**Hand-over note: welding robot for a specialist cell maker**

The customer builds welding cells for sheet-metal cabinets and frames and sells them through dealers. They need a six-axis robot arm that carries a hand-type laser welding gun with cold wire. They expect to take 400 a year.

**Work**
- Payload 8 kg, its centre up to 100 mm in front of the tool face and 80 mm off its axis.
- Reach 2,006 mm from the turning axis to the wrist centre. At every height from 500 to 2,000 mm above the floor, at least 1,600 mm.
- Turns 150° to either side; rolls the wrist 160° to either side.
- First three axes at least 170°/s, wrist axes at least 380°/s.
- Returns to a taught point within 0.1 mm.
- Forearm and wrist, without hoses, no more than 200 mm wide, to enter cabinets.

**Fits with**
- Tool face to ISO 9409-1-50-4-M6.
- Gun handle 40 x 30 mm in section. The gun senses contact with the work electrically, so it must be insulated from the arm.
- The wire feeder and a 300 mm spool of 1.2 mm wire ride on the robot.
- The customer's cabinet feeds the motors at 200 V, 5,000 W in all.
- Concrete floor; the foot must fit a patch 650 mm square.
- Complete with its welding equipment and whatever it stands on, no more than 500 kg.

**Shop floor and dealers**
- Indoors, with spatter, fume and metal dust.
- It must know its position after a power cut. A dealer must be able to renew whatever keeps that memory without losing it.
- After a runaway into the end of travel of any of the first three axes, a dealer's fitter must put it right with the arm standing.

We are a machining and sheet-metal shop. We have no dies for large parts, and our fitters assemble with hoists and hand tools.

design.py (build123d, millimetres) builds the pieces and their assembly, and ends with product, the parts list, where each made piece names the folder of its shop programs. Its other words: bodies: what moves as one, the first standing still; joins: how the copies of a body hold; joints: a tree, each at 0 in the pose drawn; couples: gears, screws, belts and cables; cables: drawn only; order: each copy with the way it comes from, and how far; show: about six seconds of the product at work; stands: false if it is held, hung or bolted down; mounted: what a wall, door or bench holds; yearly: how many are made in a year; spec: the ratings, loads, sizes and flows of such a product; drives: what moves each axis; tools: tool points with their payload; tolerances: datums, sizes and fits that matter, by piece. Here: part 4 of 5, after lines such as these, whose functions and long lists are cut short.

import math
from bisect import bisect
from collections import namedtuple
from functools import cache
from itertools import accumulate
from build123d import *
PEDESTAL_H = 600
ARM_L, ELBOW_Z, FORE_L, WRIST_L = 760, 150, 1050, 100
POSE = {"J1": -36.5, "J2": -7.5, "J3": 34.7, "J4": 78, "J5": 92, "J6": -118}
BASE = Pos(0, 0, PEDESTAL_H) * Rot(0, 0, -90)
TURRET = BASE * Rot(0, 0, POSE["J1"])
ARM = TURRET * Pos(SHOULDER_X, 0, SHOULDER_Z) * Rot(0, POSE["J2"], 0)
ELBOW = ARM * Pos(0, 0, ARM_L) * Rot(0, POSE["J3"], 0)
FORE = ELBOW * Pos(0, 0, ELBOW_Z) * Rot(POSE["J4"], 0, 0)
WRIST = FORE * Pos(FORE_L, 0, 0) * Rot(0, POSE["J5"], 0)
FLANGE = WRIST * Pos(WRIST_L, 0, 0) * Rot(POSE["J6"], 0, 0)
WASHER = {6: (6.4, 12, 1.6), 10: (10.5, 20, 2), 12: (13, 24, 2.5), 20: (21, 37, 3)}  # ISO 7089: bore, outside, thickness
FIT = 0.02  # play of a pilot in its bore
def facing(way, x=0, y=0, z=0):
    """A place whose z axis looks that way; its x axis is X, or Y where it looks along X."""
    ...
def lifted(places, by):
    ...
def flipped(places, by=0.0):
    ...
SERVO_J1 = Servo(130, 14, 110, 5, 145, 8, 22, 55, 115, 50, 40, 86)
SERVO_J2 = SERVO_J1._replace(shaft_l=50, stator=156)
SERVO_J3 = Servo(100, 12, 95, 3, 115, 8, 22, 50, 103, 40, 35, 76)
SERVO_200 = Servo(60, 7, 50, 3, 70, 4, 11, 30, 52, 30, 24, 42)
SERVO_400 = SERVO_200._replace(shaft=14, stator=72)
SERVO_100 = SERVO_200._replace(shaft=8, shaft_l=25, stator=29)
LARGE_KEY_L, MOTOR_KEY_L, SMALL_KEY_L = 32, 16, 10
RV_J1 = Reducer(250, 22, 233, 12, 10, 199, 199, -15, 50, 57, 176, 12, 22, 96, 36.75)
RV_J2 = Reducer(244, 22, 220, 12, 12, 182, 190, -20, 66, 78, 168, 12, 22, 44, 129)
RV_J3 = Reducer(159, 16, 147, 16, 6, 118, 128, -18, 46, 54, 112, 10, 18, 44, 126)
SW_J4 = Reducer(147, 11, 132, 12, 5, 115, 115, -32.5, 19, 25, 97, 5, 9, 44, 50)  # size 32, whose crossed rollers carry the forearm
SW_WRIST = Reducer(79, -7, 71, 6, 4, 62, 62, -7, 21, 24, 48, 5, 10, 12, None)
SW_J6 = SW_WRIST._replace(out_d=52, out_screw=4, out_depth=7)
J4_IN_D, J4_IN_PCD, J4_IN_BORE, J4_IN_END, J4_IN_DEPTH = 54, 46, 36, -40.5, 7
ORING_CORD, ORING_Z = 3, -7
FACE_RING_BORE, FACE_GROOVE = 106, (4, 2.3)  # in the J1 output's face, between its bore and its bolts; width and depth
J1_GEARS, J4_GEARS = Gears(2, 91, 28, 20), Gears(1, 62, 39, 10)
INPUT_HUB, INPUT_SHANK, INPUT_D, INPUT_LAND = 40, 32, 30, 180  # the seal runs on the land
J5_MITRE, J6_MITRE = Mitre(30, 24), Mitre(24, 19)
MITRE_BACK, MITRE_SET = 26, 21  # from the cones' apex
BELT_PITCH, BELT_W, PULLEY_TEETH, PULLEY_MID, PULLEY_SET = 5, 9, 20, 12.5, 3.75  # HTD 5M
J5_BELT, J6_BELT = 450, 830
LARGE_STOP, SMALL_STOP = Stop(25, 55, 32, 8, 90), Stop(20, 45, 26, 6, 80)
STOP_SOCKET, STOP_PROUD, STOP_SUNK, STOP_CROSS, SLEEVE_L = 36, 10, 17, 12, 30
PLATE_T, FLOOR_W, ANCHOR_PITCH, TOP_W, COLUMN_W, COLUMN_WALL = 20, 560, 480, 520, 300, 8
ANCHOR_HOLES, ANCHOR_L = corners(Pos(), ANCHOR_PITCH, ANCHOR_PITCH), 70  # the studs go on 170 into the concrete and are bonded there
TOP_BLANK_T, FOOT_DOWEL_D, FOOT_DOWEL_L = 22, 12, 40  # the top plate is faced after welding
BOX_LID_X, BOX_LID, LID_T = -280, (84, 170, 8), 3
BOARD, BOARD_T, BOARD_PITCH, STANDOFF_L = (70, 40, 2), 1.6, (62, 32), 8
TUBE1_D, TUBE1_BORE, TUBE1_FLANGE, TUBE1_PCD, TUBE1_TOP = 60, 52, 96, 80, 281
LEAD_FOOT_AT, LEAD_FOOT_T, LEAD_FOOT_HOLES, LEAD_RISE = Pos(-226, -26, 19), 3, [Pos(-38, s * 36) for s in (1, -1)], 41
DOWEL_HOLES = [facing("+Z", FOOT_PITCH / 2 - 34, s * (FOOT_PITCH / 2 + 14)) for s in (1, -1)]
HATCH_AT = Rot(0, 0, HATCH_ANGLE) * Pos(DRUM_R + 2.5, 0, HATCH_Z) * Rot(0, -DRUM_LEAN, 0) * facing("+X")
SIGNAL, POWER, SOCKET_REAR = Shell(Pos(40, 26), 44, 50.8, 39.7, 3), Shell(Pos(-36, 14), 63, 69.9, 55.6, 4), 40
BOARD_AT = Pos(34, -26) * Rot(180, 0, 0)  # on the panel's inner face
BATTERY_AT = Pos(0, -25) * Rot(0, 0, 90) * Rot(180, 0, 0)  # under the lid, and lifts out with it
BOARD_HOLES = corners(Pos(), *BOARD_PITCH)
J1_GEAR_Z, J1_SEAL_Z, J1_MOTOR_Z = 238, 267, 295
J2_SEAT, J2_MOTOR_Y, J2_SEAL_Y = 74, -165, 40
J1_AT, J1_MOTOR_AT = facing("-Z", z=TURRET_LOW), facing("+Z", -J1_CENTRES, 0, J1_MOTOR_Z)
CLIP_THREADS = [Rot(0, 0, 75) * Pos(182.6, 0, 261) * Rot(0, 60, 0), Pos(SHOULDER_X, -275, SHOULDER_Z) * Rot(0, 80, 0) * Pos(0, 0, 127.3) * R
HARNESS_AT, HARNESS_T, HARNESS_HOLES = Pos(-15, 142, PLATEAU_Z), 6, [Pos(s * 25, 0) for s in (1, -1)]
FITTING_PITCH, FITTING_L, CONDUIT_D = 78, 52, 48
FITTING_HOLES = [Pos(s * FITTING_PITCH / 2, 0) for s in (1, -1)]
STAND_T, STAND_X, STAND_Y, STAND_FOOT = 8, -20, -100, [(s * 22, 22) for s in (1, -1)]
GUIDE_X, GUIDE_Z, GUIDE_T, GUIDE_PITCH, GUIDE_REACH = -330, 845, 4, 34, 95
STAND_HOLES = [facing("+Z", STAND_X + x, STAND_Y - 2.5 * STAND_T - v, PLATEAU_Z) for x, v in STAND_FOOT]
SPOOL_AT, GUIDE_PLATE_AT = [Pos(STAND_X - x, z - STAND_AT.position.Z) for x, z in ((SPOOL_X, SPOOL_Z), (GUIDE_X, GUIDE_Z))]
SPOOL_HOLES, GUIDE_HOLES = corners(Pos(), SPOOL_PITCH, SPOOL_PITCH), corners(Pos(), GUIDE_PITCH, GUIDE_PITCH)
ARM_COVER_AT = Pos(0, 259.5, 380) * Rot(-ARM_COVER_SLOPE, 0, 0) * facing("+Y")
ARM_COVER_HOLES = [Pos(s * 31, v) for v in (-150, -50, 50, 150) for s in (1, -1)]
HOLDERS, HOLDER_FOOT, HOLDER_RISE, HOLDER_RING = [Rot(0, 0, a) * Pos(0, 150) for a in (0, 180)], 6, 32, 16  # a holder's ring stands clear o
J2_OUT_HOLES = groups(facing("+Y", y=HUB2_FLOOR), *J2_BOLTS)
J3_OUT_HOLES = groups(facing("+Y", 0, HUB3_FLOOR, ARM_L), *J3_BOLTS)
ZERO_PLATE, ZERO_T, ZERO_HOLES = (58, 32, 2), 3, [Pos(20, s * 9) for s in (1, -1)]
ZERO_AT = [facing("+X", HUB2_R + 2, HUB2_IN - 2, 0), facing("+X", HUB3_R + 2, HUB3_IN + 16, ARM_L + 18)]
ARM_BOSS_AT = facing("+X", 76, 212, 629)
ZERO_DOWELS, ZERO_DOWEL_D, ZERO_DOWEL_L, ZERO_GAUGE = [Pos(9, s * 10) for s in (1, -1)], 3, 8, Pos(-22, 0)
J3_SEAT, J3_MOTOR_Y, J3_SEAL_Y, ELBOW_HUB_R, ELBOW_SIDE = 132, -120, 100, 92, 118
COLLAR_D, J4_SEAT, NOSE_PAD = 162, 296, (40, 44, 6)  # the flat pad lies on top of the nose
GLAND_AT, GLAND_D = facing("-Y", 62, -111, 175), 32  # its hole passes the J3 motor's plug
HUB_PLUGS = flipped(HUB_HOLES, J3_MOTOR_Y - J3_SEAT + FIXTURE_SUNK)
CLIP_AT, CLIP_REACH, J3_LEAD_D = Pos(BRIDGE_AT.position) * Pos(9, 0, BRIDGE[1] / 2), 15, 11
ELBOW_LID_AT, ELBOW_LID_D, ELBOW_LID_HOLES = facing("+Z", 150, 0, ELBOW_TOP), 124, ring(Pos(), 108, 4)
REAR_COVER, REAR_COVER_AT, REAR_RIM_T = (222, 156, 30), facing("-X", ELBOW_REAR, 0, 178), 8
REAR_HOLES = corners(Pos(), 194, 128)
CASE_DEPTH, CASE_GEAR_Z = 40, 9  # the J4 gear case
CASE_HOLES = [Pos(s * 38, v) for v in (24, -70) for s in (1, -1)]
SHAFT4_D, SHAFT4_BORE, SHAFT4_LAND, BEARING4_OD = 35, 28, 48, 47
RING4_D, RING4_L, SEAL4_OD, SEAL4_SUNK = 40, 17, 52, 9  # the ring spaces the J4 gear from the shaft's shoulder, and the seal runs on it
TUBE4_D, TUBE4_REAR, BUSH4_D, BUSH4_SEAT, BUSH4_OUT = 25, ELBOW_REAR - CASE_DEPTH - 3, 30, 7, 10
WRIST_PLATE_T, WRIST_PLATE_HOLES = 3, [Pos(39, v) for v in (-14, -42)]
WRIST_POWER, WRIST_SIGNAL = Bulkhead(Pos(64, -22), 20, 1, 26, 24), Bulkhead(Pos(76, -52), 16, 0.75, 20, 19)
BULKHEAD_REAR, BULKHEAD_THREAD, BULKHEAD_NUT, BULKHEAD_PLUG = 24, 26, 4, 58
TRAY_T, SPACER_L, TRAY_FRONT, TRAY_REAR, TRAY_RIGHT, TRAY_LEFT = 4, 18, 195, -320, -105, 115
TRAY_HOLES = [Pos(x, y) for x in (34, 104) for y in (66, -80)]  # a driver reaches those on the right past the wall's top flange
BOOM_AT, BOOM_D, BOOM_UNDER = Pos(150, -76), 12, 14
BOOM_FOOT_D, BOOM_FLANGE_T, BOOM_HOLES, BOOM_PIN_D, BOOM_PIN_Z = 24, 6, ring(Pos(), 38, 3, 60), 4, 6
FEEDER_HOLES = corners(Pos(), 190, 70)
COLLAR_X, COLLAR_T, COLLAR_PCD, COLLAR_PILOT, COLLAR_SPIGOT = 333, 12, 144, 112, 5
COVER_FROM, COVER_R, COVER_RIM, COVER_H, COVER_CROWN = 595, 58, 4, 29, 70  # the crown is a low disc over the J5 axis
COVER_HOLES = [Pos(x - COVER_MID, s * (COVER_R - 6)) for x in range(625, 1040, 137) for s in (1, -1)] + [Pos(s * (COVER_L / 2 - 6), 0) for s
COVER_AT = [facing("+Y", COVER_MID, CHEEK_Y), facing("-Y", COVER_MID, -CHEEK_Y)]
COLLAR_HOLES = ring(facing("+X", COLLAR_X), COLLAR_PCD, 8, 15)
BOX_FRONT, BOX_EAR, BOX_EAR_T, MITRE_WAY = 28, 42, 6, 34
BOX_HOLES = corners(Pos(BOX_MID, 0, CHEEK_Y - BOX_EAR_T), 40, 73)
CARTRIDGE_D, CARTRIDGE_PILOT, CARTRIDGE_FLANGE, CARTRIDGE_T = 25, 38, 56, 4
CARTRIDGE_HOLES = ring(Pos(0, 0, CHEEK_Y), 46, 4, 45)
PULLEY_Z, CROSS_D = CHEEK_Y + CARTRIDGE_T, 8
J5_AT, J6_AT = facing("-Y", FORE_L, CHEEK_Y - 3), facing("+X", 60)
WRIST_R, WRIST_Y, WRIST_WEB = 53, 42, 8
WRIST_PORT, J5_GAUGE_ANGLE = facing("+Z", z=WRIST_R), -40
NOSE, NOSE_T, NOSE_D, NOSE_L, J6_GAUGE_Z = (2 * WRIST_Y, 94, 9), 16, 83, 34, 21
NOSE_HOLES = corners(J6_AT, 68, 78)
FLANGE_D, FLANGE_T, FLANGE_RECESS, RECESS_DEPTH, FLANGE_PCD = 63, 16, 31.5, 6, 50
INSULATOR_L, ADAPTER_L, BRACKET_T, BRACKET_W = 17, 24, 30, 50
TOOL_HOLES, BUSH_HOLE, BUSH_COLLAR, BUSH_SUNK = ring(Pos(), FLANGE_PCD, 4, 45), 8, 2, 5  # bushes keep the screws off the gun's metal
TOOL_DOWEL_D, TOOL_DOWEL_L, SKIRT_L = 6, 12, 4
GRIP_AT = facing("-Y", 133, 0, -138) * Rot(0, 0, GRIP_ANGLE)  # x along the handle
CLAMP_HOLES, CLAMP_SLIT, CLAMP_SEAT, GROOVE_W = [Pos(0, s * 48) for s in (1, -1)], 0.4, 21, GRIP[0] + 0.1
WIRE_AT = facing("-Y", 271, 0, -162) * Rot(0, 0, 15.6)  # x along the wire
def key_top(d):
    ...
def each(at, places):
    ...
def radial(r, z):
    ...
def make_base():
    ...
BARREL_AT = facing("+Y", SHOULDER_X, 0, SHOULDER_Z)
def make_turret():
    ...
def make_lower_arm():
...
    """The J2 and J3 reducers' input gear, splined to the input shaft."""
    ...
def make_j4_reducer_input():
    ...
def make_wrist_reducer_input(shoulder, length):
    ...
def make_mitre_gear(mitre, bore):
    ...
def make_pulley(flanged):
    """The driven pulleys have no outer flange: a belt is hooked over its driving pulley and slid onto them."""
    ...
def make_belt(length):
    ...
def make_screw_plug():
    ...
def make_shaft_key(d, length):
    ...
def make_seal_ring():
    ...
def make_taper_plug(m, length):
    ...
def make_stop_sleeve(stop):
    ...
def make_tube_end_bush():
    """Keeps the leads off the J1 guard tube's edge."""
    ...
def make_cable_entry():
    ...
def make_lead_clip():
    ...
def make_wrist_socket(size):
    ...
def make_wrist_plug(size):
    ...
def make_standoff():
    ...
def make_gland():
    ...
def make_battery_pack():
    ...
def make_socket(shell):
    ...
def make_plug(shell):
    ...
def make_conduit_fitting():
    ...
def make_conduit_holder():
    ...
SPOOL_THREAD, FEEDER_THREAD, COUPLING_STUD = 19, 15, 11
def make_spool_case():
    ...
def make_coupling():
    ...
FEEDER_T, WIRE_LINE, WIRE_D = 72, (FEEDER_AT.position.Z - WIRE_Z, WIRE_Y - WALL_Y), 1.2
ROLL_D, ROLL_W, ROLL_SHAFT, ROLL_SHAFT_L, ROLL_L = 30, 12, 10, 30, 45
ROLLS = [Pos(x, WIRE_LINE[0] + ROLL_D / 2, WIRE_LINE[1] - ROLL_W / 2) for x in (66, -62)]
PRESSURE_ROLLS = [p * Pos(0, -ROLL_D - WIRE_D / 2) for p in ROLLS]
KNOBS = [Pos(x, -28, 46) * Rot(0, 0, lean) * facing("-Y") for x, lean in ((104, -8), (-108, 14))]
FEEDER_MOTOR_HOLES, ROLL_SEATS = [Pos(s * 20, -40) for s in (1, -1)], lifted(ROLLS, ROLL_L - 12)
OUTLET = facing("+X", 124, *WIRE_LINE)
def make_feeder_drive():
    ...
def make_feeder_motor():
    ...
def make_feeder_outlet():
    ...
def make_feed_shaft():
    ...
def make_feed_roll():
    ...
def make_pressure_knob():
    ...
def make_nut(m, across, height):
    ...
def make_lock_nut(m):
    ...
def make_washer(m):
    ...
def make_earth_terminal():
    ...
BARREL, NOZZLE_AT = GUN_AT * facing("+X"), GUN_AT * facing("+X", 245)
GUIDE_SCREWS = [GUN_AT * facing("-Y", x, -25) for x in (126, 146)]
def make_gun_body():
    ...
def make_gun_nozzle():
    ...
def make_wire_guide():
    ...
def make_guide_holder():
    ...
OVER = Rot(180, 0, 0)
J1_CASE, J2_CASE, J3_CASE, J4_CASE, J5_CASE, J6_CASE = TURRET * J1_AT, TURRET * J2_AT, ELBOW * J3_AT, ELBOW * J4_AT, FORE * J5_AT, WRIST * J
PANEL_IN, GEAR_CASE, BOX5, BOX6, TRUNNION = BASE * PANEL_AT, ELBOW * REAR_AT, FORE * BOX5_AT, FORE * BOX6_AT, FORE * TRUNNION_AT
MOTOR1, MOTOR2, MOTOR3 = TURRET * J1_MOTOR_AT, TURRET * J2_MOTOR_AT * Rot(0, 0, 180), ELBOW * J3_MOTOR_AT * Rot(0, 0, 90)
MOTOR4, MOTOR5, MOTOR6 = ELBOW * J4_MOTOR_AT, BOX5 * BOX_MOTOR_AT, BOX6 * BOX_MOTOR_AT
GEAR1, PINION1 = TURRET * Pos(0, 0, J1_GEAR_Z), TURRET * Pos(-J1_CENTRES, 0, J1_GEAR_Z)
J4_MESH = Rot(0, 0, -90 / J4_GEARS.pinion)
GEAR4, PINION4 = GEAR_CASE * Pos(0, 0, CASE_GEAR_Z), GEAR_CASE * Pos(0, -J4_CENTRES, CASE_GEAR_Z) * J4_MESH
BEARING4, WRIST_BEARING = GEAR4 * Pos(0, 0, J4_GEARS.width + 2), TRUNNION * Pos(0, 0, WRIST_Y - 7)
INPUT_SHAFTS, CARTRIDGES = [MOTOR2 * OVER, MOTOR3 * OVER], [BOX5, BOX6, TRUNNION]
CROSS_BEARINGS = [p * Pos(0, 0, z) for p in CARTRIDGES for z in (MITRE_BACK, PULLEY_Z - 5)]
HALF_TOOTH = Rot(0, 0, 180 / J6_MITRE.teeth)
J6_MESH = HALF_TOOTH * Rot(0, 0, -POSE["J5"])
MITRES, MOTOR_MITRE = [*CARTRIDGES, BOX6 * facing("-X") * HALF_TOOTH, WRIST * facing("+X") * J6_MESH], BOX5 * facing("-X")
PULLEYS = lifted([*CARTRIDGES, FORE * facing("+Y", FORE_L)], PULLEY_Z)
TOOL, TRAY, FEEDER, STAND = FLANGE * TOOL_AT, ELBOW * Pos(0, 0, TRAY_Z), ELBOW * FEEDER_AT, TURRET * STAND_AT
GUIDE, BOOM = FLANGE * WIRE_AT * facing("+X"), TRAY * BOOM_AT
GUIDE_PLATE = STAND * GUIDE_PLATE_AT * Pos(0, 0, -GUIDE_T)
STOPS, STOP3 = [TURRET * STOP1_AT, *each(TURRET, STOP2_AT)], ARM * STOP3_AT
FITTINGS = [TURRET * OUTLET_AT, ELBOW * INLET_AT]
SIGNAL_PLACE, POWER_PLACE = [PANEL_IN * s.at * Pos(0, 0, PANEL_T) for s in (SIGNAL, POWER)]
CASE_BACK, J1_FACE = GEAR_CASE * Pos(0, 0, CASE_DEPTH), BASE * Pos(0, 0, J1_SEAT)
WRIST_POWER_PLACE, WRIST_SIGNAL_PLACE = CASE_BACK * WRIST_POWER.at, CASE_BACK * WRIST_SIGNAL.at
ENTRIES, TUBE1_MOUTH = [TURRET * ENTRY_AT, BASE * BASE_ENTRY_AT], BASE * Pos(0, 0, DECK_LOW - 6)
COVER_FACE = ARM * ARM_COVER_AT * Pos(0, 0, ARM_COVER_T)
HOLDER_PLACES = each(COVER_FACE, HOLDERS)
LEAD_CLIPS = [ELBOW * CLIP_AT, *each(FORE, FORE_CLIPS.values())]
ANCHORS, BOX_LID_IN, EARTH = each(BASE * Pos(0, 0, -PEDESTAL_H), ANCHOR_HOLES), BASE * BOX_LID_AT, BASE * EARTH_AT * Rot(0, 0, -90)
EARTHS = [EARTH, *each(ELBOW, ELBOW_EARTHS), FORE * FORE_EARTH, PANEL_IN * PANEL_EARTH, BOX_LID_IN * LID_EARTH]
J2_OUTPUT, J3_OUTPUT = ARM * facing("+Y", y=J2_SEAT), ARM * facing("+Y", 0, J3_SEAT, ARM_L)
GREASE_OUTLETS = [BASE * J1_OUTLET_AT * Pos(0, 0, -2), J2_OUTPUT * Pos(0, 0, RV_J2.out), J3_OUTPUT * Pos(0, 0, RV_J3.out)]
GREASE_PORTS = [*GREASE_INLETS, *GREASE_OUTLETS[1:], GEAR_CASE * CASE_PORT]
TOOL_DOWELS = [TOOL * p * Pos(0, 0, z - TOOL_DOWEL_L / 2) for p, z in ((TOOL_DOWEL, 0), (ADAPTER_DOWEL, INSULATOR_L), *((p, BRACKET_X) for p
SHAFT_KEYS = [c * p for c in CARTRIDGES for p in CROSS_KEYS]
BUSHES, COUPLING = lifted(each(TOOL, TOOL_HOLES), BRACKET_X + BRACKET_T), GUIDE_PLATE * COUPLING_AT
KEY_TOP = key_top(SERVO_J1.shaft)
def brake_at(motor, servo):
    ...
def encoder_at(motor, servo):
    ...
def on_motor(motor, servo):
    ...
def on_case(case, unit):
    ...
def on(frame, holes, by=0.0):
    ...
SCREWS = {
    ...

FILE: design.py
    "Clip thread screw": (8, 10, each(TURRET, CLIP_THREADS), "turret"),
    "J2 motor screw": (8, 25, on_motor(MOTOR2, SERVO_J2), "turret"),
    "J2 output bolt": (12, 55, on(ARM, J2_OUT_HOLES, WASHER[12][2]), "lower arm"),
    "Harness bracket screw": (8, 16, on(TURRET * HARNESS_AT, HARNESS_HOLES, HARNESS_T), "turret"),
    "Outlet screw": (6, 14, on(FITTINGS[0], FITTING_HOLES, 8), "turret"),
    "Inlet screw": (6, 16, on(FITTINGS[1], FITTING_HOLES, 8), "elbow"),
    "Arm cover screw": (5, 10, on(COVER_FACE, ARM_COVER_HOLES[2:6]), "lower arm"),
    "Holder screw": (5, 16, on(COVER_FACE, ARM_COVER_HOLES[:2] + ARM_COVER_HOLES[6:], HOLDER_FOOT), "lower arm"),
    "Zero plate screw": (5, 10, [p for z in ZERO_AT for p in on(ARM * z, ZERO_HOLES, ZERO_T)], "lower arm"),
    "Blanking screw": (10, 16, [ARM * ARM_BOSS_AT], "lower arm"),
    "J3 output bolt": (10, 55, on(ARM, J3_OUT_HOLES, WASHER[10][2]), "lower arm"),
    "J3 case bolt": (6, 30, on_case(J3_CASE, RV_J3), "elbow"),
    "J3 motor screw": (8, 25, on_motor(MOTOR3, SERVO_J3), "elbow"),
    "J4 case screw": (SW_J4.screw, 20, on_case(J4_CASE, SW_J4), "elbow"),
    "J4 shaft screw": (4, 10, on(J4_CASE, SHAFT4_HOLES), "J4 input"),
    "Gear case screw": (5, 50, on(GEAR_CASE, CASE_HOLES, CASE_DEPTH), "elbow"),
    "J4 motor screw": (4, 12, on_motor(MOTOR4, SERVO_400), "elbow"),
    "Socket plate screw": (4, 10, on(CASE_BACK, WRIST_PLATE_HOLES, WRIST_PLATE_T), "elbow"),
    "Lead clip screw": (5, 12, lifted(LEAD_CLIPS, 2), ["elbow", "forearm", "forearm"]),
    "Rear cover screw": (5, 16, on(ELBOW * REAR_COVER_AT, REAR_HOLES, REAR_RIM_T), "elbow"),
    "Elbow lid screw": (4, 10, on(ELBOW * ELBOW_LID_AT, ELBOW_LID_HOLES, LID_T), "elbow"),
    "J4 output screw": (SW_J4.out_screw, 25, on(FORE * facing("+X"), J4_FLANGE_HOLES), "forearm"),
    "Collar screw": (6, 25, on(FORE, COLLAR_HOLES, COLLAR_T), "forearm"),
    "J5 motor screw": (4, 12, on_motor(MOTOR5, SERVO_200), "forearm"),
    "J6 motor screw": (4, 12, on_motor(MOTOR6, SERVO_100), "forearm"),
    "Bevel box screw": (4, 16, [p for box in (BOX5, BOX6) for p in on(box, BOX_HOLES, BOX_EAR_T)], "forearm"),
    "Cartridge screw": (4, 10, [p for c in CARTRIDGES for p in on(c, CARTRIDGE_HOLES, CARTRIDGE_T)], "forearm"),
    "J5 case screw": (4, 16, on_case(J5_CASE, SW_WRIST), "forearm"),
    "Side cover screw": (4, 10, [p for c in COVER_AT for p in on(FORE * c, COVER_HOLES, COVER_RIM)], "forearm"),
    "J5 output screw": (5, 16, flipped(each(WRIST, J5_OUT_HOLES), -WRIST_WEB), "wrist"),
    "J6 case screw": (4, 16, on_case(J6_CASE, SW_WRIST), "wrist"),
    "Nose screw": (5, 25, on(WRIST, NOSE_HOLES, NOSE_T), "wrist"),
    "J6 output screw": (SW_J6.out_screw, 16, on(TOOL, FLANGE_HOLES), "flange"),
    "Tool screw": (6, 85, lifted(BUSHES, BUSH_COLLAR + WASHER[6][2]), "flange"),
    "Clamp screw": (8, 35, on(FLANGE * GRIP_AT, CLAMP_HOLES, CLAMP_SEAT), "flange"),
    "Tray screw": (8, 35, on(TRAY, TRAY_HOLES, TRAY_T), "elbow"),
    "Wall screw": (6, 16, on(TRAY, WALL_FEET, 2 * TRAY_T), "elbow"),
    "Boom screw": (6, 20, on(BOOM, BOOM_HOLES, TRAY_T + BOOM_FLANGE_T), "elbow"),
    "Feeder screw": (6, 16, flipped(each(FEEDER, FEEDER_HOLES), -TRAY_T), "elbow"),
    "Feeder motor screw": (6, 80, on(FEEDER, FEEDER_MOTOR_HOLES, FEEDER_T), "elbow"),
    "Roll screw": (6, 25, on(FEEDER, ROLLS, ROLL_L), "elbow"),
    "Guide screw": (4, 25, on(FLANGE, GUIDE_SCREWS, 17), "flange"),
    "Stand screw": (8, 20, on(TURRET, STAND_HOLES, STAND_T), "turret"),
    "Spool case screw": (8, 25, on(STAND * SPOOL_AT, SPOOL_HOLES, STAND_T), "turret"),
    "Spool hub screw": (12, 25, lifted([STAND * SPOOL_AT], STAND_T), "turret"),
    "Guide plate screw": (8, 25, on(STAND * GUIDE_PLATE_AT, GUIDE_HOLES, STAND_T), "turret"),
}
MITRE_BODIES = ["J5 cross shaft", "J6 cross shaft", "J6 wrist shaft", "J6 rotor", "J6 input", "J5 rotor"]
PULLEY_BODIES = [*MITRE_BODIES[:3], "J5 input"]
SET_SCREWS = {
    "Key set screw": (6, 6, [PINION1 * radial(KEY_TOP + 6, J1_GEARS.width + 7), *[p * radial(KEY_TOP + 6, INPUT_SET) for p in INPUT_SHAFTS]], ["J1 rotor", "J2 rotor", "J3 rotor"]),
    "J4 set screw": (4, 6, [GEAR4 * radial(key_top(SHAFT4_D) + 6, GEAR4_SET), PINION4 * radial(key_top(SERVO_400.shaft) + 6, J4_GEARS.width + 4.5)], ["J4 input", "J4 rotor"]),
    "Mitre set screw": (3, 4, [*[p * radial(key_top(CROSS_D) + 4, MITRE_SET) for p in MITRES], MOTOR_MITRE * radial(key_top(SERVO_200.shaft) + 4, MITRE_SET)], MITRE_BODIES),
    "Pulley set screw": (3, 5, [p * radial(key_top(CROSS_D) + 5, PULLEY_SET) for p in PULLEYS], PULLEY_BODIES),
}
FASTENERS = SCREWS | SET_SCREWS


def screws(name):
    m, length, places, _ = FASTENERS[name]
    return [p * (make_screw if name in SCREWS else make_set_screw)(m, length) for p in places]


if __name__ == "__main__":
    assembly = Compound(children=[
        BASE * Pos(0, 0, -PEDESTAL_H) * make_floor_plate(),  # Floor plate-1
        *[p * make_round((20, -ANCHOR_L, 0)) for p in lifted(ANCHORS, ANCHOR_L)],  # Anchor stud
        *[p * make_washer(20) for p in lifted(ANCHORS, PLATE_T)],  # Anchor washer
        *[p * make_lock_nut(20) for p in lifted(ANCHORS, PLATE_T + WASHER[20][2])],  # Anchor nut
        BASE * Pos(0, 0, PLATE_T - PEDESTAL_H) * make_column(),  # Column-1
        BASE * Pos(0, 0, -PLATE_T) * make_top_plate(),  # Top plate-1
        *[p * make_round((FOOT_DOWEL_D, 0, FOOT_DOWEL_L)) for p in on(BASE, DOWEL_HOLES, -PLATE_T)],  # Foot dowel
        BASE * make_base(),  # Base-1
        BOX_LID_IN * make_box_lid(),  # Box lid-1
        *[p * make_earth_terminal() for p in EARTHS],  # Earth terminal
        PANEL_IN * make_connector_panel(),  # Connector panel-1
        SIGNAL_PLACE * make_socket(SIGNAL),  # Socket-1
        POWER_PLACE * make_socket(POWER),  # Power socket-1
        SIGNAL_PLACE * make_plug(SIGNAL),  # Plug-1
        POWER_PLACE * make_plug(POWER),  # Power plug-1
        *[p * make_standoff() for p in each(PANEL_IN * BOARD_AT, BOARD_HOLES)],  # Standoff
        PANEL_IN * BOARD_AT * Pos(0, 0, STANDOFF_L) * make_battery_board(),  # Battery board-1
        BOX_LID_IN * BATTERY_AT * make_battery_pack(),  # Battery pack-1
        BASE * HATCH_AT * make_stop_hatch(),  # Stop hatch-1
        BASE * LEAD_FOOT_AT * make_lead_bracket(),  # Lead bracket-1
        BASE * make_j1_guard_tube(),  # J1 guard tube-1
        TUBE1_MOUTH * make_tube_end_bush(),  # J1 tube bush-1
        BASE * J1_AT * make_reducer_output(RV_J1),  # J1 reducer output-1
        J1_CASE * make_reducer_case(RV_J1),  # J1 reducer case-1
        J1_CASE * make_j1_reducer_input(),  # J1 reducer input-1
        J1_CASE * Pos(0, 0, ORING_Z) * make_oring(oring_bore(RV_J1)),  # J1 O-ring-1
        J1_FACE * Pos(0, 0, FACE_GROOVE[1] / 2) * make_oring(FACE_RING_BORE + 1),  # J1 face O-ring-1
        GREASE_OUTLETS[0] * make_taper_plug(16, 10),  # J1 outlet plug-1
        TURRET * make_turret(),  # Turret-1
        TURRET * facing("-Z", z=J1_SEAL_Z + 8) * make_lip_seal(TUBE1_D, 80, 8),  # J1 seal-1
        GEAR1 * make_j1_gear(),  # J1 gear-1
        PINION1 * make_j1_pinion(),  # J1 pinion-1
        MOTOR1 * make_servo_stator(SERVO_J1),  # J1 stator-1
        MOTOR1 * make_servo_rotor(SERVO_J1),  # J1 rotor-1
        brake_at(MOTOR1, SERVO_J1) * make_servo_brake(SERVO_J1.frame),  # J1 brake-1
        encoder_at(MOTOR1, SERVO_J1) * make_servo_encoder(SERVO_J1.frame),  # J1 encoder-1
        *[p * make_cable_entry() for p in ENTRIES],  # Cable entry
        *[p * make_stop_pin(LARGE_STOP) for p in STOPS],  # Stop pin
        *[p * make_stop_sleeve(LARGE_STOP) for p in STOPS],  # Stop sleeve
        STOP3 * make_stop_pin(SMALL_STOP),  # J3 stop pin-1
        STOP3 * make_stop_sleeve(SMALL_STOP),  # J3 stop sleeve-1
        *[p * make_screw_plug() for p in GREASE_PORTS],  # Grease plug
        J2_CASE * make_reducer_case(RV_J2),  # J2 reducer case-1
        J2_OUTPUT * make_reducer_output(RV_J2),  # J2 reducer output-1
        INPUT_SHAFTS[0] * make_input_gear(),  # J2 reducer input-1
        J2_CASE * Pos(0, 0, ORING_Z) * make_oring(oring_bore(RV_J2)),  # J2 O-ring-1
        *[p * make_input_shaft() for p in INPUT_SHAFTS],  # Input shaft
        *[p * make_lip_seal(INPUT_D, 47, 7) for p in (TURRET * BARREL_AT * Pos(0, 0, J2_SEAL_Y - 7), ELBOW * facing("+Y", y=J3_SEAL_Y - 7))],  # Input seal
        MOTOR2 * make_servo_stator(SERVO_J2),  # J2 stator-1
        MOTOR2 * make_servo_rotor(SERVO_J2),  # J2 rotor-1
        brake_at(MOTOR2, SERVO_J2) * make_servo_brake(SERVO_J2.frame),  # J2 brake-1
        encoder_at(MOTOR2, SERVO_J2) * make_servo_encoder(SERVO_J2.frame),  # J2 encoder-1
        TURRET * HARNESS_AT * make_harness_bracket(),  # Harness bracket-1
        *[p * make_conduit_fitting() for p in FITTINGS],  # Conduit fitting
        ARM * make_lower_arm(),  # Lower arm-1
        *[p * make_washer(12) for p in each(ARM, J2_OUT_HOLES)],  # J2 washer
        *[p * make_washer(10) for p in each(ARM, J3_OUT_HOLES)],  # J3 washer
        ARM * ARM_COVER_AT * make_arm_cover(),  # Arm cover-1
        *[p * make_conduit_holder() for p in HOLDER_PLACES],  # Conduit holder
        *[p * make_zero_plate() for p in each(ARM, ZERO_AT)],  # Zero plate
        *[p * make_round((ZERO_DOWEL_D, 0, ZERO_DOWEL_L)) for z in ZERO_AT for p in on(ARM * z, ZERO_DOWELS, ZERO_T - ZERO_DOWEL_L)],  # Zero plate dowel
        ELBOW * make_elbow_housing(),  # Elbow housing-1
        J3_CASE * make_reducer_case(RV_J3),  # J3 reducer case-1
        J3_OUTPUT * make_reducer_output(RV_J3),  # J3 reducer output-1
        INPUT_SHAFTS[1] * make_input_gear(),  # J3 reducer input-1
        J3_CASE * Pos(0, 0, ORING_Z) * make_oring(oring_bore(RV_J3)),  # J3 O-ring-1
        MOTOR3 * make_servo_stator(SERVO_J3),  # J3 stator-1
        MOTOR3 * make_servo_rotor(SERVO_J3),  # J3 rotor-1
        brake_at(MOTOR3, SERVO_J3) * make_servo_brake(SERVO_J3.frame),  # J3 brake-1
        encoder_at(MOTOR3, SERVO_J3) * make_servo_encoder(SERVO_J3.frame),  # J3 encoder-1

        ELBOW * GLAND_AT * make_gland(),  # Cable gland-1
        *[p * make_lead_clip() for p in LEAD_CLIPS],  # Lead clip
        ELBOW * ELBOW_LID_AT * make_elbow_lid(),  # Elbow lid-1
        *[p * make_taper_plug(8, 8) for p in on(ELBOW, HUB_PLUGS, -1.5)],  # Hub plug
        J4_CASE * make_reducer_case(SW_J4),  # J4 reducer case-1
        FORE * facing("+X", J4_SEAT) * make_reducer_output(SW_J4),  # J4 reducer output-1
        J4_CASE * make_j4_reducer_input(),  # J4 reducer input-1
        J4_CASE * make_j4_shaft(),  # J4 shaft-1
        J4_CASE * Pos(0, 0, SHAFT4_REAR + SHAFT4_LAND - RING4_L) * make_seal_ring(),  # J4 seal ring-1
        J4_CASE * SHAFT4_KEY * make_shaft_key(SHAFT4_D, MOTOR_KEY_L),  # J4 key-1
        GEAR_CASE * Pos(0, 0, -SEAL4_SUNK) * make_lip_seal(RING4_D, SEAL4_OD, 7),  # J4 seal-1
        GEAR4 * make_j4_gear(),  # J4 gear-1
        PINION4 * make_j4_pinion(),  # J4 pinion-1
        GEAR_CASE * make_j4_gear_case(),  # J4 gear case-1
        BEARING4 * make_bearing_ring(SHAFT4_D, BEARING4_OD, 7, True),  # J4 bearing outer-1
        BEARING4 * make_bearing_ring(SHAFT4_D, BEARING4_OD, 7, False),  # J4 bearing inner-1
        CASE_BACK * make_j4_tube_bush(),  # J4 tube bush-1
        CASE_BACK * make_wrist_socket_plate(),  # Wrist socket plate-1
        WRIST_POWER_PLACE * make_wrist_socket(WRIST_POWER),  # Wrist socket-1
        WRIST_POWER_PLACE * Pos(0, 0, WRIST_PLATE_T) * make_nut(WRIST_POWER.thread, WRIST_POWER.nut, BULKHEAD_NUT),  # Wrist socket nut-1
        WRIST_POWER_PLACE * make_wrist_plug(WRIST_POWER),  # Wrist plug-1
        WRIST_SIGNAL_PLACE * make_wrist_socket(WRIST_SIGNAL),  # Wrist signal socket-1
        WRIST_SIGNAL_PLACE * Pos(0, 0, WRIST_PLATE_T) * make_nut(WRIST_SIGNAL.thread, WRIST_SIGNAL.nut, BULKHEAD_NUT),  # Wrist signal socket nut-1
        WRIST_SIGNAL_PLACE * make_wrist_plug(WRIST_SIGNAL),  # Wrist signal plug-1
        WRIST_BEARING * make_bearing_ring(25, 37, 7, True),  # Large bearing outer-1
        WRIST_BEARING * make_bearing_ring(25, 37, 7, False),  # Large bearing inner-1
        MOTOR4 * make_servo_stator(SERVO_400),  # J4 stator-1
        MOTOR4 * J4_MESH * make_servo_rotor(SERVO_400),  # J4 rotor-1
        brake_at(MOTOR4, SERVO_400) * make_servo_brake(SERVO_400.frame),  # J4 brake-1
        encoder_at(MOTOR4, SERVO_400) * make_servo_encoder(SERVO_400.frame),  # J4 encoder-1
        ELBOW * REAR_COVER_AT * make_rear_cover(),  # Rear cover-1
        FORE * facing("+X") * make_j4_flange(),  # J4 flange-1
        FORE * facing("+X", TUBE4_REAR) * make_j4_guard_tube(),  # J4 guard tube-1
        FORE * make_forearm(),  # Forearm-1
        *[p * make_side_cover() for p in each(FORE, COVER_AT)],  # Side cover
        *[p * make_bevel_box() for p in (BOX5, BOX6)],  # Bevel box
        MOTOR5 * make_servo_stator(SERVO_200),  # J5 stator-1
        MOTOR5 * make_servo_rotor(SERVO_200),  # J5 rotor-1
        brake_at(MOTOR5, SERVO_200) * make_servo_brake(SERVO_200.frame),  # J5 brake-1
        encoder_at(MOTOR5, SERVO_200) * make_servo_encoder(SERVO_200.frame),  # J5 encoder-1
        MOTOR6 * make_servo_stator(SERVO_100),  # J6 stator-1
        MOTOR6 * HALF_TOOTH * make_servo_rotor(SERVO_100),  # J6 rotor-1
        brake_at(MOTOR6, SERVO_100) * make_servo_brake(SERVO_100.frame),  # J6 brake-1
        encoder_at(MOTOR6, SERVO_100) * make_servo_encoder(SERVO_100.frame),  # J6 encoder-1
        *[p * make_bearing_cartridge() for p in CARTRIDGES],  # Bearing cartridge
        *[p * make_cross_shaft() for p in CARTRIDGES],  # Cross shaft
        *[p * make_shaft_key(CROSS_D, SMALL_KEY_L) for p in SHAFT_KEYS],  # Shaft key
        *[p * make_bearing_ring(8, 16, 5, True) for p in CROSS_BEARINGS],  # Small bearing outer
        *[p * make_bearing_ring(8, 16, 5, False) for p in CROSS_BEARINGS],  # Small bearing inner
        *[p * make_mitre_gear(J6_MITRE, CROSS_D) for p in MITRES[1:]],  # Mitre gear
        MITRES[0] * make_mitre_gear(J5_MITRE, CROSS_D),  # J5 cross gear-1
        MOTOR_MITRE * make_mitre_gear(J5_MITRE, SERVO_200.shaft),  # J5 mitre gear-1
        *[p * make_pulley(True) for p in PULLEYS[:2]],  # Pulley
        *[p * make_pulley(False) for p in PULLEYS[2:]],  # Driven pulley
        BOX5 * Pos(0, 0, PULLEY_Z + PULLEY_MID) * make_belt(J5_BELT),  # J5 belt-1
        BOX6 * Pos(0, 0, PULLEY_Z + PULLEY_MID) * make_belt(J6_BELT),  # J6 belt-1
        J5_CASE * make_reducer_case(SW_WRIST),  # J5 reducer case-1
        WRIST * facing("-Y", y=J5_AT.position.Y) * make_reducer_output(SW_WRIST),  # J5 reducer output-1
        J5_CASE * make_wrist_reducer_input(SW_WRIST.low, 18),  # J5 reducer input-1
        WRIST * make_wrist_body(),  # Wrist body-1
        WRIST * WRIST_PORT * Pos(0, 0, -1) * make_taper_plug(10, 8),  # Wrist grease plug-1
        J6_CASE * make_reducer_case(SW_J6),  # J6 reducer case-1
        FLANGE * Pos(-WRIST_L, 0) * J6_AT * make_reducer_output(SW_J6),  # J6 reducer output-1
        J6_CASE * J6_MESH * make_wrist_reducer_input(MITRE_BACK - J6_AT.position.X, 17),  # J6 reducer input-1
        J6_CASE * make_wrist_nose(),  # Wrist nose-1
        J6_CASE * Pos(0, 0, NOSE_L - 7) * make_lip_seal(FLANGE_D, 75, 7),  # J6 seal-1
        TOOL * make_tool_flange(),  # Tool flange-1
        *[p * make_round((TOOL_DOWEL_D, 0, TOOL_DOWEL_L)) for p in TOOL_DOWELS],  # Tool dowel
        TOOL * make_insulator(),  # Insulator-1
        TOOL * make_tool_adapter(),  # Tool adapter-1
        FLANGE * make_gun_bracket(),  # Gun bracket-1
        *[p * make_round((BUSH_HOLE - 0.2, -ADAPTER_L - BRACKET_T - BUSH_SUNK, 0), (14, 0, BUSH_COLLAR), bore=6.2) for p in BUSHES],  # Insulating bush
        *[p * make_washer(6) for p in lifted(BUSHES, BUSH_COLLAR)],  # Tool washer
        FLANGE * GRIP_AT * make_gun_clamp(),  # Gun clamp-1
        FLANGE * make_gun_body(),  # Gun body-1
        FLANGE * NOZZLE_AT * make_gun_nozzle(),  # Gun nozzle-1
        FLANGE * make_guide_holder(),  # Wire guide holder-1
        GUIDE * make_wire_guide(),  # Wire guide-1
        *[p * make_round((16, 0, SPACER_L), bore=8.4) for p in on(TRAY, TRAY_HOLES, -SPACER_L)],  # Tray spacer
        TRAY * make_feeder_tray(),  # Feeder tray-1
        ELBOW * WALL_AT * make_feeder_wall(),  # Feeder wall-1
        *[p * make_lock_nut(6) for p in flipped(each(TRAY, WALL_FEET))],  # Wall nut
        FEEDER * make_feeder_drive(),  # Feeder drive-1
        FEEDER * make_feeder_motor(),  # Feeder motor-1
        *[p * make_feed_shaft() for p in each(FEEDER, ROLLS)],  # Feed shaft
        *[p * make_feed_roll() for p in each(FEEDER, ROLLS)],  # Feed roll
        *[p * make_round((8 - 2 * FIT, -12, 0), (ROLL_D, 0, ROLL_W), (8 - 2 * FIT, ROLL_W, 24)) for p in each(FEEDER, PRESSURE_ROLLS)],  # Pressure roll
        *[p * make_pressure_knob() for p in each(FEEDER, KNOBS)],  # Pressure knob
        FEEDER * OUTLET * make_feeder_outlet(),  # Feeder outlet-1
        BOOM * Pos(0, 0, -BOOM_UNDER) * make_cable_boom(),  # Cable boom-1
        BOOM * make_boom_foot(),  # Boom foot-1
        BOOM * radial(-11, BOOM_PIN_Z - BOOM_UNDER) * make_round((BOOM_PIN_D, 0, 22), bore=2.4),  # Boom pin-1
        *[p * make_lock_nut(6) for p in flipped(each(BOOM, BOOM_HOLES))],  # Boom lock nut
        STAND * make_spool_stand(),  # Spool stand-1
        STAND * SPOOL_AT * OVER * make_spool_case(),  # Spool case-1
        GUIDE_PLATE * make_guide_plate(),  # Guide plate-1
        *[p * make_lock_nut(8) for p in flipped(each(GUIDE_PLATE, GUIDE_HOLES))],  # Guide plate nut
        COUPLING * make_coupling(),  # Conduit coupling-1
        COUPLING * OVER * Pos(0, 0, GUIDE_T) * make_nut(10, 16, 5),  # Coupling nut-1
        *screws("Foot bolt"),  # Foot bolt
        *screws("Lid screw"),  # Lid screw
        *screws("Earth screw"),  # Earth screw
        *screws("Sheet earth screw"),  # Sheet earth screw
        *screws("Panel screw"),  # Panel screw
        *screws("Socket screw"),  # Socket screw
        *screws("Power socket screw"),  # Power socket screw
        *screws("Standoff screw"),  # Standoff screw
        *screws("Board screw"),  # Board screw
        *screws("Battery screw"),  # Battery screw
        *screws("Guard tube screw"),  # Guard tube screw
        *screws("Lead bracket screw"),  # Lead bracket screw
        *screws("Hatch screw"),  # Hatch screw
        *screws("J1 output bolt"),  # J1 output bolt
        *screws("J1 case bolt"),  # J1 case bolt
        *screws("J1 gear screw"),  # J1 gear screw
        *screws("J1 motor screw"),  # J1 motor screw
        *screws("Stop screw"),  # Stop screw
        *screws("Stop cross screw"),  # Stop cross screw
        *screws("J3 stop screw"),  # J3 stop screw
        *screws("Cable entry screw"),  # Cable entry screw
        *screws("J2 case bolt"),  # J2 case bolt
        *screws("Clip thread screw"),  # Clip thread screw
        *screws("J2 motor screw"),  # J2 motor screw
        *screws("J2 output bolt"),  # J2 output bolt
        *screws("Harness bracket screw"),  # Harness bracket screw
        *screws("Outlet screw"),  # Outlet screw
        *screws("Inlet screw"),  # Inlet screw
        *screws("Arm cover screw"),  # Arm cover screw
        *screws("Holder screw"),  # Holder screw
        *screws("Zero plate screw"),  # Zero plate screw
        *screws("Blanking screw"),  # Blanking screw
        *screws("J3 output bolt"),  # J3 output bolt
        *screws("J3 case bolt"),  # J3 case bolt
        *screws("J3 motor screw"),  # J3 motor screw
        *screws("J4 case screw"),  # J4 case screw
        *screws("J4 shaft screw"),  # J4 shaft screw
        *screws("Gear case screw"),  # Gear case screw
        *screws("J4 motor screw"),  # J4 motor screw
        *screws("Socket plate screw"),  # Socket plate screw
        *screws("Lead clip screw"),  # Lead clip screw
        *screws("Rear cover screw"),  # Rear cover screw
        *screws("Elbow lid screw"),  # Elbow lid screw
        *screws("J4 output screw"),  # J4 output screw
        *screws("Collar screw"),  # Collar screw
        *screws("J5 motor screw"),  # J5 motor screw
        *screws("J6 motor screw"),  # J6 motor screw
        *screws("Bevel box screw"),  # Bevel box screw
        *screws("Cartridge screw"),  # Cartridge screw
        *screws("J5 case screw"),  # J5 case screw
        *screws("Side cover screw"),  # Side cover screw
        *screws("J5 output screw"),  # J5 output screw
        *screws("J6 case screw"),  # J6 case screw
        *screws("Nose screw"),  # Nose screw
        *screws("J6 output screw"),  # J6 output screw
        *screws("Tool screw"),  # Tool screw
        *screws("Clamp screw"),  # Clamp screw
        *screws("Tray screw"),  # Tray screw
        *screws("Wall screw"),  # Wall screw
        *screws("Boom screw"),  # Boom screw
        *screws("Feeder screw"),  # Feeder screw
        *screws("Feeder motor screw"),  # Feeder motor screw
        *screws("Roll screw"),  # Roll screw
        *screws("Guide screw"),  # Guide screw
        *screws("Stand screw"),  # Stand screw
        *screws("Spool case screw"),  # Spool case screw
        *screws("Spool hub screw"),  # Spool hub screw
        *screws("Guide plate screw"),  # Guide plate screw
        *screws("Key set screw"),  # Key set screw
        *screws("J4 set screw"),  # J4 set screw
        *screws("Mitre set screw"),  # Mitre set screw
        *screws("Pulley set screw"),  # Pulley set screw
    ])


# ================================================================ product
def made(folder, material, finish):
    return {"folder": folder, "material": material, "finish": finish}


def bought(name, finish, material, grams, tapped=None):
    return {"bought": name, "finish": finish, "material": material, "grams": grams} | ({"threads": tapped} if tapped else {})


def servo_pieces(joint, name, grams):
    looks = ("black paint", "steel", "black paint", "black plastic")
    return {f"{joint} {part}": bought(f"AC servo motor {name}, with 24 V holding brake and absolute encoder", finish, "steel", g) for part, finish, g in zip(SERVO_PARTS, looks, grams)}


def reducer_pieces(joint, name, unit, grams, input_threads=None):
    outlet = threads([Pos(0, 0, unit.out)], 10, 12, pitch=1) if unit in (RV_J2, RV_J3) else []
    tapped = (None, threads(OUTPUT_HOLES[unit], unit.out_screw, unit.out_depth) + outlet, input_threads)
    return {f"{joint} reducer {part}": bought(name, WHITE if unit in CYCLOIDAL else "steel", "steel", g, t) for part, g, t in zip(REDUCER_PARTS, grams, tapped)}


def bulkhead_pieces(name, size, poles, grams):
    thread = f"M{size.thread} x {size.pitch}"
    parts = (("socket", f"circular bulkhead socket {thread}, {poles}", BULKHEAD_THREAD, BULKHEAD_THREAD), ("socket nut", f"panel nut {thread}", BULKHEAD_NUT, BULKHEAD_NUT),
             ("plug", f"circular cable plug {thread}, {poles}, keyed, with cable clamp", BULKHEAD_THREAD, 12))
    return {f"{name} {part}": bought(text, "zinc steel", "brass", g, threads([Pos(0, 0, top)], size.thread, depth, part == "socket", size.pitch)) for (part, text, top, depth), g in zip(parts, grams)}


SERVO_PARTS, REDUCER_PARTS = ("stator", "rotor", "brake", "encoder"), ("case", "output", "input")
WHITE, BLACK, GREY = "#eeece8 paint", "black paint", "#55585a paint"
IRON, DUCTILE, CAST_ALU, ALU, MILD, ALLOY = "cast iron", "ductile iron", "aluminium A356", "aluminium 6061-T6", "mild steel S235", "alloy steel 42CrMo4"
FEED_BLOCK = "four-roll wire feed block with gearing, feed shafts and sprung pressure rolls"
PAINTED = ("J2 case bolt", "J2 output bolt", "J3 case bolt", "J3 output bolt", "Collar screw", "Side cover screw", "Nose screw")

PIECES = {
    "Floor plate": made("floor_plate", MILD, BLACK),
    "Column": made("column", MILD, BLACK),
    "Top plate": made("top_plate", MILD, BLACK),
    "Base": made("base", IRON, WHITE),
    "Box lid": made("box_lid", MILD, WHITE),
    "Connector panel": made("connector_panel", MILD, WHITE),
    "Stop hatch": made("stop_hatch", MILD, WHITE),
    "Lead bracket": made("lead_bracket", MILD, "zinc steel"),
    "Battery board": made("battery_board", "FR4", "green plastic"),
    "J1 guard tube": made("j1_guard_tube", "steel C45", "steel"),
    "Turret": made("turret", DUCTILE, WHITE),
    "J1 gear": made("j1_gear", ALLOY, "steel"),
    "J1 pinion": made("j1_pinion", ALLOY, "steel"),
    "Input shaft": made("input_shaft", ALLOY, "steel"),
    "Harness bracket": made("harness_bracket", MILD, WHITE),
    "Stop pin": made("stop_pin", "steel C45", "blackened steel"),
    "J3 stop pin": made("j3_stop_pin", "steel C45", "blackened steel"),
    "Lower arm": made("lower_arm", CAST_ALU, WHITE),
    "Arm cover": made("arm_cover", MILD, BLACK),
    "Zero plate": made("zero_plate", MILD, WHITE),
    "Elbow housing": made("elbow_housing", CAST_ALU, WHITE),
    "Elbow lid": made("elbow_lid", MILD, WHITE),
    "J4 shaft": made("j4_shaft", "steel C45", "steel"),
    "J4 gear": made("j4_gear", ALLOY, "steel"),
    "J4 pinion": made("j4_pinion", ALLOY, "steel"),
    "J4 gear case": made("j4_gear_case", ALU, "aluminium"),
    "Rear cover": made("rear_cover", CAST_ALU, WHITE),
    "J4 flange": made("j4_flange", ALU, WHITE),
    "J4 guard tube": made("j4_guard_tube", "stainless steel 304", "stainless steel"),
    "J4 tube bush": made("j4_tube_bush", "acetal (POM)", "white plastic"),
    "Wrist socket plate": made("wrist_socket_plate", MILD, "zinc steel"),
    "Forearm": made("forearm", CAST_ALU, WHITE),
    "Side cover": made("side_cover", CAST_ALU, WHITE),
    "Bevel box": made("bevel_box", ALU, "aluminium"),
    "Bearing cartridge": made("bearing_cartridge", "steel C45", "steel"),
    "Cross shaft": made("cross_shaft", "steel C45", "steel"),
    "Wrist body": made("wrist_body", CAST_ALU, WHITE),
    "Wrist nose": made("wrist_nose", ALU, WHITE),
    "Tool flange": made("tool_flange", "steel C45", "steel"),
    "Insulator": made("insulator", "phenolic laminate", WHITE),
    "Tool adapter": made("tool_adapter", ALU, "aluminium"),
    "Gun bracket": made("gun_bracket", ALU, "aluminium"),
    "Gun clamp": made("gun_clamp", ALU, "aluminium"),
    "Feeder tray": made("feeder_tray", MILD, GREY),
    "Feeder wall": made("feeder_wall", MILD, GREY),
    "Cable boom": made("cable_boom", ALLOY, BLACK),
    "Boom foot": made("boom_foot", MILD, "blackened steel"),
    "Spool stand": made("spool_stand", "structural steel S355", BLACK),
    "Guide plate": made("guide_plate", MILD, BLACK),
    **servo_pieces("J1", "1.3 kW 8.3 N m 200 V, to 4,000 rpm", (5200, 2000, 1500, 300)),
    **servo_pieces("J2", "2 kW 9.5 N m 200 V, to 4,500 rpm", (7000, 2700, 1500, 300)),
    **servo_pieces("J3", "1 kW 3.2 N m 200 V, to 5,000 rpm", (3200, 1200, 850, 250)),
    **servo_pieces("J4", "400 W 1.27 N m 200 V, to 6,000 rpm", (950, 380, 380, 60)),
    **servo_pieces("J5", "200 W 0.64 N m 200 V, to 6,000 rpm", (700, 260, 380, 60)),
    **servo_pieces("J6", "100 W 0.32 N m 200 V, to 6,000 rpm", (400, 160, 380, 60)),
    **reducer_pieces("J1", "hollow cycloidal reducer, 980 N m, 36.75:1, tilting moment 2,450 N m, 4,900 momentary", RV_J1, (8000, 9800, 1700), threads(J1_IN_HOLES, 5, 12)),
    **reducer_pieces("J2", "cycloidal reducer with closed output, 1,078 N m, 129:1", RV_J2, (7200, 10000, 200)),
    **reducer_pieces("J3", "cycloidal reducer with closed output, 412 N m, 126:1", RV_J3, (2500, 3600, 200)),
    **reducer_pieces("J4", "sealed hollow strain wave reducer unit, size 32, 76 N m, 50:1, tilting moment 580 N m", SW_J4, (2050, 800, 300), threads(J4_IN_HOLES, 4, J4_IN_DEPTH)),
    **reducer_pieces("J5", "sealed strain wave reducer unit with input shaft, 22 N m, 80:1", SW_WRIST, (420, 250, 25)),
    **reducer_pieces("J6", "sealed strain wave reducer unit with input shaft, 16 N m, 50:1", SW_J6, (420, 250, 45)),
    **{f"{joint} O-ring": {"bought": f"ORING {oring_bore(unit)}x{ORING_CORD}"} for joint, unit in zip(POSE, CYCLOIDAL)},
    "J1 face O-ring": {"bought": f"ORING {FACE_RING_BORE + 1}x{ORING_CORD}"},
    "J1 seal": bought("shaft seal 60 x 80 x 8", "black rubber", "rubber NBR", 35),
    "Input seal": bought("shaft seal 30 x 47 x 7", "black rubber", "rubber NBR", 13),
    "J4 seal": bought(f"shaft seal {RING4_D} x {SEAL4_OD} x 7", "black rubber", "rubber NBR", 11),
    "J4 seal ring": bought(f"inner ring IR {SHAFT4_D} x {RING4_D} x {RING4_L}, hardened, and ground as a lip seal's track", "steel", "steel", 38),
    "J6 seal": bought("shaft seal 63 x 75 x 7", "black rubber", "rubber NBR", 20),
    **{f"{size} bearing {part}": bought(f"ball bearing {number}-2RS, sealed on both sides", "steel", "steel", g)
       for size, number, grams in (("J4", 6807, (20, 9)), ("Large", 6805, (15, 7)), ("Small", 688, (2.7, 1.3))) for part, g in zip(("outer", "inner"), grams)},
    **{name: bought(f"mitre gear, module 1, {teeth} teeth, bore {bore} with keyway, hardened", "steel", "steel", grams, threads([radial(hub / 2, MITRE_SET)], 3, hub / 2 - key_top(bore)))
       for name, (teeth, hub), bore, grams in (("Mitre gear", J6_MITRE, CROSS_D, 32), ("J5 cross gear", J5_MITRE, CROSS_D, 48), ("J5 mitre gear", J5_MITRE, SERVO_200.shaft, 43))},
    **{name: bought(f"timing pulley HTD 5M, 20 teeth, bore 8 with keyway, {flanges}", "aluminium", "aluminium", grams, threads([radial(10, PULLEY_SET)], 3, 10 - key_top(CROSS_D)))
       for name, flanges, grams in (("Pulley", "two flanges", 32), ("Driven pulley", "one flange", 30))},
    "Shaft key": bought(f"parallel key 3 x 3 x {SMALL_KEY_L}", "steel", "steel", 0.7),
    "J4 key": bought(f"parallel key DIN 6885-3, 5 x 3 x {MOTOR_KEY_L}", "steel", "steel", 1.8),
    "J5 belt": bought(f"timing belt HTD {J5_BELT}-5M-{BELT_W}", "black rubber", "rubber CR", 16),
    "J6 belt": bought(f"timing belt HTD {J6_BELT}-5M-{BELT_W}", "black rubber", "rubber CR", 29),
    **{name: bought(f"urethane sleeve {stop.d - 1} x {stop.sleeve} x {SLEEVE_L}", "black plastic", "TPU", grams) for name, stop, grams in (("Stop sleeve", LARGE_STOP, 11), ("J3 stop sleeve", SMALL_STOP, 8))},
    "J1 outlet plug": bought("taper screw plug DIN 906 M16 x 1.5", "zinc steel", "steel", 13, threads([Pos()], 16, 10, True, 1.5)),
    "Wrist grease plug": bought("taper screw plug DIN 906 M10 x 1", WHITE, "steel", 4, threads([Pos()], 10, 8, True, 1)),
    "Hub plug": bought("taper screw plug DIN 906 M8 x 1", WHITE, "steel", 2.5, threads([Pos()], 8, 8, True, 1)),
    "Grease plug": bought("screw plug DIN 908 M10 x 1", "zinc steel", "steel", 7, threads([Pos()], 10, 8, True, 1)),
    **{name: bought(f"circular {kind}, {insert}, with cable clamp", "zinc steel", "aluminium", g, threads([Pos(0, 0, 20)], shell.d, 12, male, 1.5))
       for shell, insert, names, grams in ((SIGNAL, "shell 28, 37 poles of 13 A", ("Socket", "Plug"), (110, 170)),
                                           (POWER, "shell 40, insert 40-10: 4 poles of 80 A, 9 of 46 A and 16 of 13 A", ("Power socket", "Power plug"), (310, 420)))
       for name, g, kind, male in zip(names, grams, ("flange socket", "cable plug"), (True, False))},
    **bulkhead_pieces("Wrist", WRIST_POWER, "12 poles of 8 A, 250 V", (55, 6, 70)),
    **bulkhead_pieces("Wrist signal", WRIST_SIGNAL, "19 poles of 3 A, 60 V, screened", (30, 4, 40)),
    "Cable entry": bought("split cable entry with strain relief, for leads of 14, 14 and 20 mm", "black plastic", "PA6", 70),
    "J1 tube bush": bought(f"tube end bush with rounded mouth, for a bore of {TUBE1_BORE} mm", "black plastic", "PA6", 16),
    "Lead clip": bought(f"P-clip for {J3_LEAD_D} mm cable", "black plastic", "PA6", 2),
    "Standoff": bought("hexagon standoff M3 x 8", "brass", "brass", 1.3, threads([Pos(0, 0, STANDOFF_L)], 3, STANDOFF_L)),
    "Battery pack": bought("encoder battery pack 3.6 V, primary lithium, with PTC fuse and plug", "black plastic", "ABS", 75),
    "Earth terminal": bought("earth ring terminal for M6, 2.5 mm2", "tin", "copper", 1.2),
    "Cable gland": bought("split cable gland M32 x 1.5", "black plastic", "PA6", 25, threads([Pos()], GLAND_D, 8, True, 1.5)),
    "Conduit fitting": bought(f"split flange fitting for {CONDUIT_D} mm conduit", "black plastic", "PA6", 150),
    "Conduit holder": bought(f"holder for {CONDUIT_D} mm conduit", "black plastic", "PA6", 45),
    "Foot dowel": {"bought": f"ISO2338 {FOOT_DOWEL_D}x{FOOT_DOWEL_L}"},
    "Zero plate dowel": {"bought": f"ISO2338 {ZERO_DOWEL_D}x{ZERO_DOWEL_L}"},
    "Tool dowel": {"bought": f"ISO2338 {TOOL_DOWEL_D}x{TOOL_DOWEL_L}"},
    "Tool washer": {"bought": "ISO7089 M6"},
    "Insulating bush": bought("insulating bush with collar, 6.2 x 7.8 x 59", "brown plastic", "phenolic laminate", 2),
    "Tray spacer": bought("spacer sleeve 8.4 x 16 x 18", "zinc steel", "steel", 20),
    "Gun body": bought("fibre laser welding gun with pistol grip, QBH socket, wobble mirror and protective window", "aluminium", "aluminium", 950, threads([NOZZLE_AT * OVER], 12, 10, True, 1) + threads(GUIDE_SCREWS, 4, 10)),
    "Gun nozzle": bought("laser welding nozzle M12 x 1", "copper", "copper", 110, threads([OVER], 12, 12, False, 1)),
    "Wire guide holder": bought("wire guide bracket for the gun", "aluminium", "aluminium", 80, threads([WIRE_AT * facing("-X", 45)], 12, 10, False, 1)),
    "Wire guide": bought("wire guide tube M12 x 1", "brass", "brass", 110, threads([Pos(0, 0, 62)], 12, 17, True, 1)),
    "Feeder drive": bought(FEED_BLOCK, "#3a3e48 plastic", "PA6-GF30", 2150, threads(flipped(FEEDER_HOLES), 6, FEEDER_THREAD) + threads(KNOBS, 8, 14) + threads([OUTLET], 12, 12, False, 1)),
    "Feed shaft": bought(FEED_BLOCK, "steel", "steel", 45, threads([Pos(0, 0, ROLL_SHAFT_L)], 6, FEEDER_THREAD)),
    "Pressure roll": bought(FEED_BLOCK, "steel", "steel", 75),
    "Feeder motor": bought("wire feed gear motor 24 V 90 W", "zinc steel", "steel", 3200, threads(FEEDER_MOTOR_HOLES, 6, 12)),
    "Feeder outlet": bought("wire conduit outlet M12 x 1", "zinc steel", "brass", 80, threads([Pos()], 12, 10, True, 1)),
    "Feed roll": bought("wire feed roll 30 mm for 1.2 mm wire, with its knob", "steel", "steel", 220),
    "Pressure knob": bought("roll pressure knob M8", "#b01838 plastic", "PA6", 50, threads([Pos()], 8, 12, True)),
    "Anchor stud": {"bought": f"ROD M20x{ANCHOR_L}"},
    "Anchor washer": {"bought": "ISO7089 M20"},
    "Anchor nut": {"bought": "ISO7040 M20"},
    "J2 washer": {"bought": "ISO7089 M12", "finish": WHITE},  # 300 HV, to spread the bolts' load on the aluminium
    "J3 washer": {"bought": "ISO7089 M10", "finish": WHITE},
    "Wall nut": {"bought": "ISO7040 M6"},
    "Guide plate nut": {"bought": "ISO7040 M8"},
    "Boom pin": bought("spring pin ISO 8752 4 x 22", "blackened steel", "spring steel", 1.3),
    "Boom lock nut": {"bought": "ISO7040 M6"},
    "Coupling nut": {"bought": "ISO4035 M10x1"},
    "Spool case": bought("spool case for 300 mm wire spools, with hub and brake", "#8c8e90 plastic", "PP", 2400, threads(flipped(SPOOL_HOLES), 8, SPOOL_THREAD) + threads([OVER], 12, SPOOL_THREAD)),
    "Conduit coupling": bought("wire conduit quick coupling M10 x 1, with insulating liner", "brass", "brass", 210, threads([Pos()], 10, COUPLING_STUD, True, 1)),
    **{name: {"bought": f"{'ISO4762' if name in SCREWS else 'ISO4026'} M{m}x{length}"} | ({"finish": WHITE} if name in PAINTED else {}) for name, (m, length, _, _) in FASTENERS.items()},
}


def named(text):
    """Copies from a list such as "Base, Socket 1-2, Pulley 4"; a fastener's bare name stands for all its copies."""
    copies = []
    for item in text.split(", "):
        name, _, last = item.rpartition(" ")
        first, _, final = last.partition("-")
        if first.isdigit():
            copies += [f"{name}-{k}" for k in range(int(first), int(final or first) + 1)]
        else:
            copies += [f"{item}-{k + 1}" for k in range(len(FASTENERS[item][2]) if item in FASTENERS else 1)]
    return copies


def motor(joint):
    return ", ".join(f"{joint} {part}" for part in SERVO_PARTS)


def reducer(joint):
    return ", ".join(f"{joint} reducer {part}" for part in REDUCER_PARTS)


def standing(*joints):
    return ", ".join(f"{j} stator, {j} brake, {j} encoder" for j in joints)

BODIES = {name: named(text) for name, text in {
    "base": "Floor plate, Anchor stud 1-4, Anchor washer 1-4, Anchor nut 1-4, Column, Top plate, Foot dowel 1-2, Base, Box lid, Earth terminal 1, Earth terminal 5-6, Connector panel, Socket, Plug, Power socket, Power plug, Standoff 1-4, Battery board, Battery pack, Stop hatch, Lead bracket, Cable entry 2, J1 guard tube, J1 tube bush, J1 reducer output, J1 face O-ring, J1 outlet plug",
    "turret": f"Turret, J1 reducer case, J1 O-ring, J1 seal, J2 reducer case, J2 O-ring, Input seal 1, {standing('J1', 'J2')}, Stop pin 1-3, Stop sleeve 1-3, Grease plug 1-2, Cable entry, Harness bracket, Conduit fitting 1, Spool stand, Spool case, Guide plate, Guide plate nut 1-4, Conduit coupling, Coupling nut",
    "lower arm": "Lower arm, J2 reducer output, J3 reducer output, J2 washer 1-12, J3 washer 1-9, Arm cover, Conduit holder 1-2, Zero plate 1-2, Zero plate dowel 1-4, J3 stop pin, J3 stop sleeve, Grease plug 4-5",
    "elbow": f"Elbow housing, J3 reducer case, J3 O-ring, Input seal 2, J4 reducer case, J4 seal, J4 gear case, J4 bearing outer, J4 tube bush, {standing('J3', 'J4')}, Grease plug 3, Grease plug 6, Cable gland, Conduit fitting 2, Elbow lid, Rear cover, "
             "Hub plug 1-4, Lead clip, Earth terminal 2-3, Wrist socket plate, Wrist socket, Wrist socket nut, Wrist plug, Wrist signal socket, Wrist signal socket nut, Wrist signal plug, "
             "Tray spacer 1-4, Feeder tray, Feeder wall, Wall nut 1-3, Cable boom, Boom foot, Boom pin, Boom lock nut 1-3, "
             "Feeder drive, Feeder motor, Feeder outlet, Feed shaft 1-2, Feed roll 1-2, Pressure roll 1-2, Pressure knob 1-2",
    "forearm": f"Forearm, J4 reducer output, J4 flange, J4 guard tube, Side cover 1-2, Bevel box 1-2, Bearing cartridge 1-3, Small bearing outer 1-6, Large bearing inner, Earth terminal 4, Lead clip 2-3, {standing('J5', 'J6')}, J5 belt, J6 belt, J5 reducer case",
    "wrist": "Wrist body, J5 reducer output, Large bearing outer, Wrist grease plug, J6 reducer case, Wrist nose, J6 seal",
    "flange": "Tool flange, J6 reducer output, Tool dowel 1-4, Insulator, Tool adapter, Gun bracket, Insulating bush 1-4, Tool washer 1-4, Gun clamp, Gun body, Gun nozzle, Wire guide holder, Wire guide",
    "J1 input": "J1 reducer input, J1 gear",
    "J1 rotor": "J1 rotor, J1 pinion",
    "J2 rotor": "J2 rotor, Input shaft 1, J2 reducer input",
    "J3 rotor": "J3 rotor, Input shaft 2, J3 reducer input",
    "J4 input": "J4 reducer input, J4 shaft, J4 seal ring, J4 key, J4 gear, J4 bearing inner",
    "J4 rotor": "J4 rotor, J4 pinion",
    "J5 input": "J5 reducer input, Driven pulley 2",
    "J5 cross shaft": "Cross shaft 1, Shaft key 1-2, J5 cross gear, Pulley 1, Small bearing inner 1-2",
    "J5 rotor": "J5 rotor, J5 mitre gear",
    "J6 input": "J6 reducer input, Mitre gear 4",
    "J6 wrist shaft": "Cross shaft 3, Shaft key 5-6, Mitre gear 2, Driven pulley 1, Small bearing inner 5-6",
    "J6 cross shaft": "Cross shaft 2, Shaft key 3-4, Mitre gear 1, Pulley 2, Small bearing inner 3-4",
    "J6 rotor": "J6 rotor, Mitre gear 3",
}.items()}
for fastener, (_, _, spots, carriers) in FASTENERS.items():
    for number in range(len(spots)):
        BODIES[carriers if isinstance(carriers, str) else carriers[number]].append(f"{fastener}-{number + 1}")
